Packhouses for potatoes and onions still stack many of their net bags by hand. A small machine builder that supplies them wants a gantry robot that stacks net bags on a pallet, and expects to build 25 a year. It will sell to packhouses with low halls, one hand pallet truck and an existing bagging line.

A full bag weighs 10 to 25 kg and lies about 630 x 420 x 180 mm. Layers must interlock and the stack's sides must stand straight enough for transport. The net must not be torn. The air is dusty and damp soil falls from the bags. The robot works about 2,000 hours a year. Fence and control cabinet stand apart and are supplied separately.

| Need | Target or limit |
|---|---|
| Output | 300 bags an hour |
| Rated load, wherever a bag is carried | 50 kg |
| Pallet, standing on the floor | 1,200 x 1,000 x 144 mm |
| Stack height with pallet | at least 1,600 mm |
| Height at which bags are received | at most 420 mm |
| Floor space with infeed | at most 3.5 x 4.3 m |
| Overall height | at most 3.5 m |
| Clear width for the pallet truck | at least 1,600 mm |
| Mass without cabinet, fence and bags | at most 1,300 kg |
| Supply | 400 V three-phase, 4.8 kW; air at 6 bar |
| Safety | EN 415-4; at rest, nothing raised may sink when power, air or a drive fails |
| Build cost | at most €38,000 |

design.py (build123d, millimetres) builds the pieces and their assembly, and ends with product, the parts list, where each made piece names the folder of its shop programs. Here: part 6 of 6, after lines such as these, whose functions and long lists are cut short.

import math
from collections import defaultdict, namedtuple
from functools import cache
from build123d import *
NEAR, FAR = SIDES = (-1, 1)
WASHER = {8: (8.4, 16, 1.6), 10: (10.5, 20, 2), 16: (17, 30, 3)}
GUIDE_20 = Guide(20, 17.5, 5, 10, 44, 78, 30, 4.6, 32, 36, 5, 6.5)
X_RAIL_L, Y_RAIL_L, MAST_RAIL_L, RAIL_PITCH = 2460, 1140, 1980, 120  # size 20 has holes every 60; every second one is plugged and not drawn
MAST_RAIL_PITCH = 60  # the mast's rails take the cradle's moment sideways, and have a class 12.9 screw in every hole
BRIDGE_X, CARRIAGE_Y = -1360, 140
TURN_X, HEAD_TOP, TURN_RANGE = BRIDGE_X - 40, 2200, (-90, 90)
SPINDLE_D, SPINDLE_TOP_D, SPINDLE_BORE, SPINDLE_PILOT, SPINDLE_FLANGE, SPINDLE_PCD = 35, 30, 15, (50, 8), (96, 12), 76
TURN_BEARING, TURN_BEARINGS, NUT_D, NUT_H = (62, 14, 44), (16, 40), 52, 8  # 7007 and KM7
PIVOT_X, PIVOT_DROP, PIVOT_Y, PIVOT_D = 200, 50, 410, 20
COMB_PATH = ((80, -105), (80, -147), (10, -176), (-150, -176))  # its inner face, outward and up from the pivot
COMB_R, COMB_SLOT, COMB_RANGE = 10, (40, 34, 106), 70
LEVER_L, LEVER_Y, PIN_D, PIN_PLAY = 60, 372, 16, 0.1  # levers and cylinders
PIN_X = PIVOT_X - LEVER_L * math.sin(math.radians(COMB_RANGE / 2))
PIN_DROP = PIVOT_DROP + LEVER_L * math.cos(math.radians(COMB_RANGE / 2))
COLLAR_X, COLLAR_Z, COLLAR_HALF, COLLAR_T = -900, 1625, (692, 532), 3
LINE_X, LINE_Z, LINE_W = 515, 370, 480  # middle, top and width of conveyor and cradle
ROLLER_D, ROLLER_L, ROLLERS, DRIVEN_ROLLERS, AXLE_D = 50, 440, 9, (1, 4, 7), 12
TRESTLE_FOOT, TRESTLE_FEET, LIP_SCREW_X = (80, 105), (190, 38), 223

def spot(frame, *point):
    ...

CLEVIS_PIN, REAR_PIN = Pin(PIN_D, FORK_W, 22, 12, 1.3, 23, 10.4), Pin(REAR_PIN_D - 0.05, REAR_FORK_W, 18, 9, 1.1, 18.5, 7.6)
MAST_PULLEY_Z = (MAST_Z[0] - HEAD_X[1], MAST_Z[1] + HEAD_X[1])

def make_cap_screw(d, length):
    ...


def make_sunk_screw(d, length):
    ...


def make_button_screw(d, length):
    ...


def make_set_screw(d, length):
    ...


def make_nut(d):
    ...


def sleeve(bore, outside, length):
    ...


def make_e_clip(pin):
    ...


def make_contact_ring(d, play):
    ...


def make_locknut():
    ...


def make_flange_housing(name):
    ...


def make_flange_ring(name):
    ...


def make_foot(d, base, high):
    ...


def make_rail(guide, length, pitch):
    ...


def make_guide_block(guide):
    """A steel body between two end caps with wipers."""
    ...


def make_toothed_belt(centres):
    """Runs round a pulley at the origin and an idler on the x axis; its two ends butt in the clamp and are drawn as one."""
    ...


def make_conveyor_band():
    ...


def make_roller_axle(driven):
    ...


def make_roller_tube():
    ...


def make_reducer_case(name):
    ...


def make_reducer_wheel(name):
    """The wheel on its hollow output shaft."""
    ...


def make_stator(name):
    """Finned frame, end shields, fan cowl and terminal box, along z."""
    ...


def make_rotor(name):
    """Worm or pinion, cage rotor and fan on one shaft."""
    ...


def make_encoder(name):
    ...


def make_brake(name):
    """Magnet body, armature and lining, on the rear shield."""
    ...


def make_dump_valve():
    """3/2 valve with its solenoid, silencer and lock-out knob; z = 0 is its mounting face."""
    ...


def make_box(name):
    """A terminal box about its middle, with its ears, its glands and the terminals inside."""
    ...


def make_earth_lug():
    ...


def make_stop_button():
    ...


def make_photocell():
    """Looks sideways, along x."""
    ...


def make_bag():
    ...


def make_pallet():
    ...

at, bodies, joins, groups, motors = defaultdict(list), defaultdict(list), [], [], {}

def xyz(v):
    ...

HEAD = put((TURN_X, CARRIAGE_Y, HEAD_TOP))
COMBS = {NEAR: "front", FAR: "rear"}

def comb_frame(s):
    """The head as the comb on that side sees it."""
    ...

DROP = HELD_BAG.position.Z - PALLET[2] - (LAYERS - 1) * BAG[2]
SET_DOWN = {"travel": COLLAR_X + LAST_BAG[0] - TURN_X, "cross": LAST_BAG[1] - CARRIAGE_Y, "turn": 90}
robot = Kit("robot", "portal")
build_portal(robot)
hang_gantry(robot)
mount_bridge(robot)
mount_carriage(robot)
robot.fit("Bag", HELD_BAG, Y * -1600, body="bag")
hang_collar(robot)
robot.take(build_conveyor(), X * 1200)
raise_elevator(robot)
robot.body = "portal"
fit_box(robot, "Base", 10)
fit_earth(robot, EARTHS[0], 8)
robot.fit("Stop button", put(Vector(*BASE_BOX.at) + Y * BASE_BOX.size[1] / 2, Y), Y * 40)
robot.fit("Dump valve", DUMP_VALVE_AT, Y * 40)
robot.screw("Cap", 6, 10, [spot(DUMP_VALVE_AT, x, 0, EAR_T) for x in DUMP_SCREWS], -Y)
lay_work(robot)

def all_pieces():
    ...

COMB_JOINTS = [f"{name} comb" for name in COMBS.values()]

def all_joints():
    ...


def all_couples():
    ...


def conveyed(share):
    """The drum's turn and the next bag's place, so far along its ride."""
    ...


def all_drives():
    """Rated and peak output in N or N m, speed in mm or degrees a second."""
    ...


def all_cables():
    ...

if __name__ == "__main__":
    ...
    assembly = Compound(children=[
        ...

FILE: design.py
        *[place * make_e_clip(REAR_PIN) for place in at["Rear clip"]],  # Rear clip
        *[place * make_contact_ring(SPINDLE_D, 0) for place in at["Bearing 7007 inner ring"]],  # Bearing 7007 inner ring
        *[place * make_contact_ring(TURN_BEARING[0], 0.03) for place in at["Bearing 7007 outer ring"]],  # Bearing 7007 outer ring
        *[place * make_locknut() for place in at["Locknut"]],  # Locknut
        *[place * make_reducer_case("Turn") for place in at["Turn reducer case"]],  # Turn reducer case
        *[place * make_reducer_wheel("Turn") for place in at["Turn reducer wheel"]],  # Turn reducer wheel
        *[place * make_stator("Turn") for place in at["Turn stator"]],  # Turn stator
        *[place * make_rotor("Turn") for place in at["Turn rotor"]],  # Turn rotor
        *[place * make_encoder("Turn") for place in at["Turn encoder"]],  # Turn encoder
        *[place * make_box("Carriage") for place in at["Carriage box"]],  # Carriage box
        *[place * make_reducer_case("Cross") for place in at["Cross reducer case"]],  # Cross reducer case
        *[place * make_reducer_wheel("Cross") for place in at["Cross reducer wheel"]],  # Cross reducer wheel
        *[place * make_stator("Cross") for place in at["Cross stator"]],  # Cross stator
        *[place * make_rotor("Cross") for place in at["Cross rotor"]],  # Cross rotor
        *[place * make_encoder("Cross") for place in at["Cross encoder"]],  # Cross encoder
        *[place * make_brake("Cross") for place in at["Cross brake"]],  # Cross brake
        *[place * make_bag() for place in at["Bag"]],  # Bag
        *[place * sleeve(*WASHER[8]) for place in at["Washer M8"]],  # Washer M8
        *[place * make_box("Gantry") for place in at["Gantry box"]],  # Gantry box
        *[place * make_earth_lug() for place in at["Earth lug"]],  # Earth lug
        *[place * make_flange_housing("UCFL205") for place in at["UCFL205 housing"]],  # UCFL205 housing
        *[place * make_flange_ring("UCFL205") for place in at["UCFL205 ring"]],  # UCFL205 ring
        *[place * make_nut(8) for place in at["Nut M8"]],  # Nut M8
        *[place * make_reducer_case("Conveyor") for place in at["Conveyor reducer case"]],  # Conveyor reducer case
        *[place * make_reducer_wheel("Conveyor") for place in at["Conveyor reducer wheel"]],  # Conveyor reducer wheel
        *[place * make_stator("Conveyor") for place in at["Conveyor stator"]],  # Conveyor stator
        *[place * make_rotor("Conveyor") for place in at["Conveyor rotor"]],  # Conveyor rotor
        *[place * make_encoder("Conveyor") for place in at["Conveyor encoder"]],  # Conveyor encoder
        *[place * make_foot(12, *TRESTLE_FOOT) for place in at["Foot M12"]],  # Foot M12
        *[place * make_nut(12) for place in at["Nut M12"]],  # Nut M12
        *[place * make_conveyor_band() for place in at["Conveyor band"]],  # Conveyor band
        *[place * make_rail(GUIDE_20, MAST_RAIL_L, MAST_RAIL_PITCH) for place in at["Elevator rail"]],  # Elevator rail
        *[place * make_guide_block(GUIDE_20) for place in at["Elevator block"]],  # Elevator block
        *[place * make_toothed_belt(MAST_PULLEY_Z[1] - MAST_PULLEY_Z[0]) for place in at["Elevator belt"]],  # Elevator belt
        *[place * make_reducer_case("Elevator") for place in at["Elevator reducer case"]],  # Elevator reducer case
        *[place * make_reducer_wheel("Elevator") for place in at["Elevator reducer wheel"]],  # Elevator reducer wheel
        *[place * make_stator("Elevator") for place in at["Elevator stator"]],  # Elevator stator
        *[place * make_rotor("Elevator") for place in at["Elevator rotor"]],  # Elevator rotor
        *[place * make_encoder("Elevator") for place in at["Elevator encoder"]],  # Elevator encoder
        *[place * make_brake("Elevator") for place in at["Elevator brake"]],  # Elevator brake
        *[place * make_box("Stand") for place in at["Stand box"]],  # Stand box
        *[place * make_roller_axle(False) for place in at["Idle roller axle"]],  # Idle roller axle
        *[place * make_roller_tube() for place in at["Idle roller tube"]],  # Idle roller tube
        *[place * make_roller_axle(True) for place in at["Motor roller axle"]],  # Motor roller axle
        *[place * make_roller_tube() for place in at["Motor roller tube"]],  # Motor roller tube
        *[place * make_photocell() for place in at["Photocell"]],  # Photocell
        *[place * make_box("Cradle") for place in at["Cradle box"]],  # Cradle box
        *[place * make_box("Base") for place in at["Base box"]],  # Base box
        *[place * make_stop_button() for place in at["Stop button"]],  # Stop button
        *[place * make_box("Tail") for place in at["Tail box"]],  # Tail box
        *[place * make_stop_button() for place in at["Tail button"]],  # Tail button
        *[place * make_dump_valve() for place in at["Dump valve"]],  # Dump valve
        *[place * make_pallet() for place in at["Pallet"]],  # Pallet
        *[place * make_button_screw(5, 8) for place in at["Button screw M5x8"]],  # Button screw M5x8
        *[place * make_button_screw(5, 10) for place in at["Button screw M5x10"]],  # Button screw M5x10
        *[place * make_button_screw(5, 12) for place in at["Button screw M5x12"]],  # Button screw M5x12
        *[place * make_button_screw(5, 25) for place in at["Button screw M5x25"]],  # Button screw M5x25
        *[place * make_button_screw(6, 10) for place in at["Button screw M6x10"]],  # Button screw M6x10
        *[place * make_button_screw(6, 16) for place in at["Button screw M6x16"]],  # Button screw M6x16
        *[place * make_button_screw(6, 20) for place in at["Button screw M6x20"]],  # Button screw M6x20
        *[place * make_button_screw(6, 25) for place in at["Button screw M6x25"]],  # Button screw M6x25
        *[place * make_button_screw(6, 55) for place in at["Button screw M6x55"]],  # Button screw M6x55
        *[place * make_button_screw(8, 12) for place in at["Button screw M8x12"]],  # Button screw M8x12
        *[place * make_button_screw(8, 16) for place in at["Button screw M8x16"]],  # Button screw M8x16
        *[place * make_button_screw(8, 25) for place in at["Button screw M8x25"]],  # Button screw M8x25
        *[place * make_cap_screw(4, 8) for place in at["Cap screw M4x8"]],  # Cap screw M4x8
        *[place * make_cap_screw(5, 8) for place in at["Cap screw M5x8"]],  # Cap screw M5x8
        *[place * make_cap_screw(5, 10) for place in at["Cap screw M5x10"]],  # Cap screw M5x10
        *[place * make_cap_screw(5, 16) for place in at["Cap screw M5x16"]],  # Cap screw M5x16
        *[place * make_cap_screw(5, 18) for place in at["Cap screw M5x18"]],  # Cap screw M5x18
        *[place * make_cap_screw(5, 20) for place in at["Cap screw M5x20"]],  # Cap screw M5x20
        *[place * make_cap_screw(5, 35) for place in at["Cap screw M5x35"]],  # Cap screw M5x35
        *[place * make_cap_screw(5, 40) for place in at["Cap screw M5x40"]],  # Cap screw M5x40
        *[place * make_cap_screw(5, 45) for place in at["Cap screw M5x45"]],  # Cap screw M5x45
        *[place * make_cap_screw(6, 8) for place in at["Cap screw M6x8"]],  # Cap screw M6x8
        *[place * make_cap_screw(6, 10) for place in at["Cap screw M6x10"]],  # Cap screw M6x10
        *[place * make_cap_screw(6, 16) for place in at["Cap screw M6x16"]],  # Cap screw M6x16
        *[place * make_cap_screw(6, 20) for place in at["Cap screw M6x20"]],  # Cap screw M6x20
        *[place * make_cap_screw(6, 25) for place in at["Cap screw M6x25"]],  # Cap screw M6x25
        *[place * make_cap_screw(6, 30) for place in at["Cap screw M6x30"]],  # Cap screw M6x30
        *[place * make_cap_screw(8, 14) for place in at["Cap screw M8x14"]],  # Cap screw M8x14
        *[place * make_cap_screw(8, 20) for place in at["Cap screw M8x20"]],  # Cap screw M8x20
        *[place * make_cap_screw(8, 22) for place in at["Cap screw M8x22"]],  # Cap screw M8x22
        *[place * make_cap_screw(8, 25) for place in at["Cap screw M8x25"]],  # Cap screw M8x25
        *[place * make_cap_screw(8, 30) for place in at["Cap screw M8x30"]],  # Cap screw M8x30
        *[place * make_cap_screw(8, 35) for place in at["Cap screw M8x35"]],  # Cap screw M8x35
        *[place * make_cap_screw(8, 40) for place in at["Cap screw M8x40"]],  # Cap screw M8x40
        *[place * make_cap_screw(8, 45) for place in at["Cap screw M8x45"]],  # Cap screw M8x45
        *[place * make_cap_screw(8, 60) for place in at["Cap screw M8x60"]],  # Cap screw M8x60
        *[place * make_cap_screw(8, 130) for place in at["Cap screw M8x130"]],  # Cap screw M8x130
        *[place * make_cap_screw(8, 140) for place in at["Cap screw M8x140"]],  # Cap screw M8x140
        *[place * make_cap_screw(8, 150) for place in at["Cap screw M8x150"]],  # Cap screw M8x150
        *[place * make_cap_screw(8, 180) for place in at["Cap screw M8x180"]],  # Cap screw M8x180
        *[place * make_cap_screw(10, 30) for place in at["Cap screw M10x30"]],  # Cap screw M10x30
        *[place * make_cap_screw(12, 25) for place in at["Cap screw M12x25"]],  # Cap screw M12x25
        *[place * make_cap_screw(12, 35) for place in at["Cap screw M12x35"]],  # Cap screw M12x35
        *[place * make_cap_screw(12, 160) for place in at["Cap screw M12x160"]],  # Cap screw M12x160
        *[place * make_cap_screw(14, 30) for place in at["Cap screw M14x30"]],  # Cap screw M14x30
        *[place * make_cap_screw(14, 35) for place in at["Cap screw M14x35"]],  # Cap screw M14x35
        *[place * make_cap_screw(16, 35) for place in at["Cap screw M16x35"]],  # Cap screw M16x35
        *[place * make_cap_screw(16, 45) for place in at["Cap screw M16x45"]],  # Cap screw M16x45
        *[place * make_set_screw(6, 6) for place in at["Set screw M6x6"]],  # Set screw M6x6
        *[place * make_set_screw(6, 45) for place in at["Set screw M6x45"]],  # Set screw M6x45
        *[place * make_set_screw(8, 8) for place in at["Set screw M8x8"]],  # Set screw M8x8
        *[place * make_set_screw(8, 12) for place in at["Set screw M8x12"]],  # Set screw M8x12
        *[place * make_set_screw(10, 12) for place in at["Set screw M10x12"]],  # Set screw M10x12
        *[place * make_sunk_screw(5, 18) for place in at["Sunk screw M5x18"]],  # Sunk screw M5x18
        *[place * make_sunk_screw(6, 16) for place in at["Sunk screw M6x16"]],  # Sunk screw M6x16
        *[place * make_sunk_screw(8, 22) for place in at["Sunk screw M8x22"]],  # Sunk screw M8x22
        *[place * make_sunk_screw(8, 25) for place in at["Sunk screw M8x25"]],  # Sunk screw M8x25
        *[place * make_sunk_screw(8, 30) for place in at["Sunk screw M8x30"]],  # Sunk screw M8x30
        *[place * make_sunk_screw(8, 90) for place in at["Sunk screw M8x90"]],  # Sunk screw M8x90
    ])

    product = {
        "name": "Portal palletizer for net bags",
        "yearly": 25,
        "pieces": all_pieces(),
        "bodies": dict(bodies),
        "joins": joins,
        "joints": all_joints(),
        "loops": [{"between": [f"{COMBS[s]} rod", f"{COMBS[s]} comb"], "at": xyz(spot(comb_frame(s), PIN_X, LEVER_Y, -PIN_DROP)), "axis": [0, 1, 0]} for s in SIDES],
        "couples": all_couples(),
        "drives": all_drives(),
        "tools": [{"on": "Head plate-1", "at": xyz(spot(HEAD, 0, 0, COMB_PATH[-1][1] - PIVOT_DROP)), "payload_kg": 50}, {"on": "Cradle tube-1", "at": [LINE_X, 0, LINE_Z], "payload_kg": 50}],
        "cables": all_cables(),
        "order": groups + robot.steps,
        "show": [
            {"move": {"lift": 150, "travel": COLLAR_X - TURN_X, "cross": -CARRIAGE_Y, "elevator": 300, **conveyed(1 / 3)}, "seconds": 1.3},
            {"move": {"cross": SET_DOWN["cross"], "turn": SET_DOWN["turn"], "elevator": 1000, **conveyed(2 / 3)}, "seconds": 1.4},
            {"move": {"lift": 0, "travel": SET_DOWN["travel"], "elevator": 1600, **conveyed(1)}, "seconds": 1.3},
            {"move": dict.fromkeys(COMB_JOINTS, COMB_RANGE), "seconds": 0.7},
            {"move": {"drop": DROP}, "seconds": 0.4},
            {"move": {f"roller {k + 1}": 180 for k in DRIVEN_ROLLERS}, "seconds": 0.5}],
        "carries": [{"on": ["Comb-1", "Comb-2"], "newtons": 500}],
        "stands": False,
        "mounted": ["Stand base-1"] + [f"Foot M{d}-{n}" for d in (20, 12) for n in range(1, 5)],
        "spec": {"grams": 1050000, "volts": 400, "watts": 4800},  # mass estimated, link by link
    }
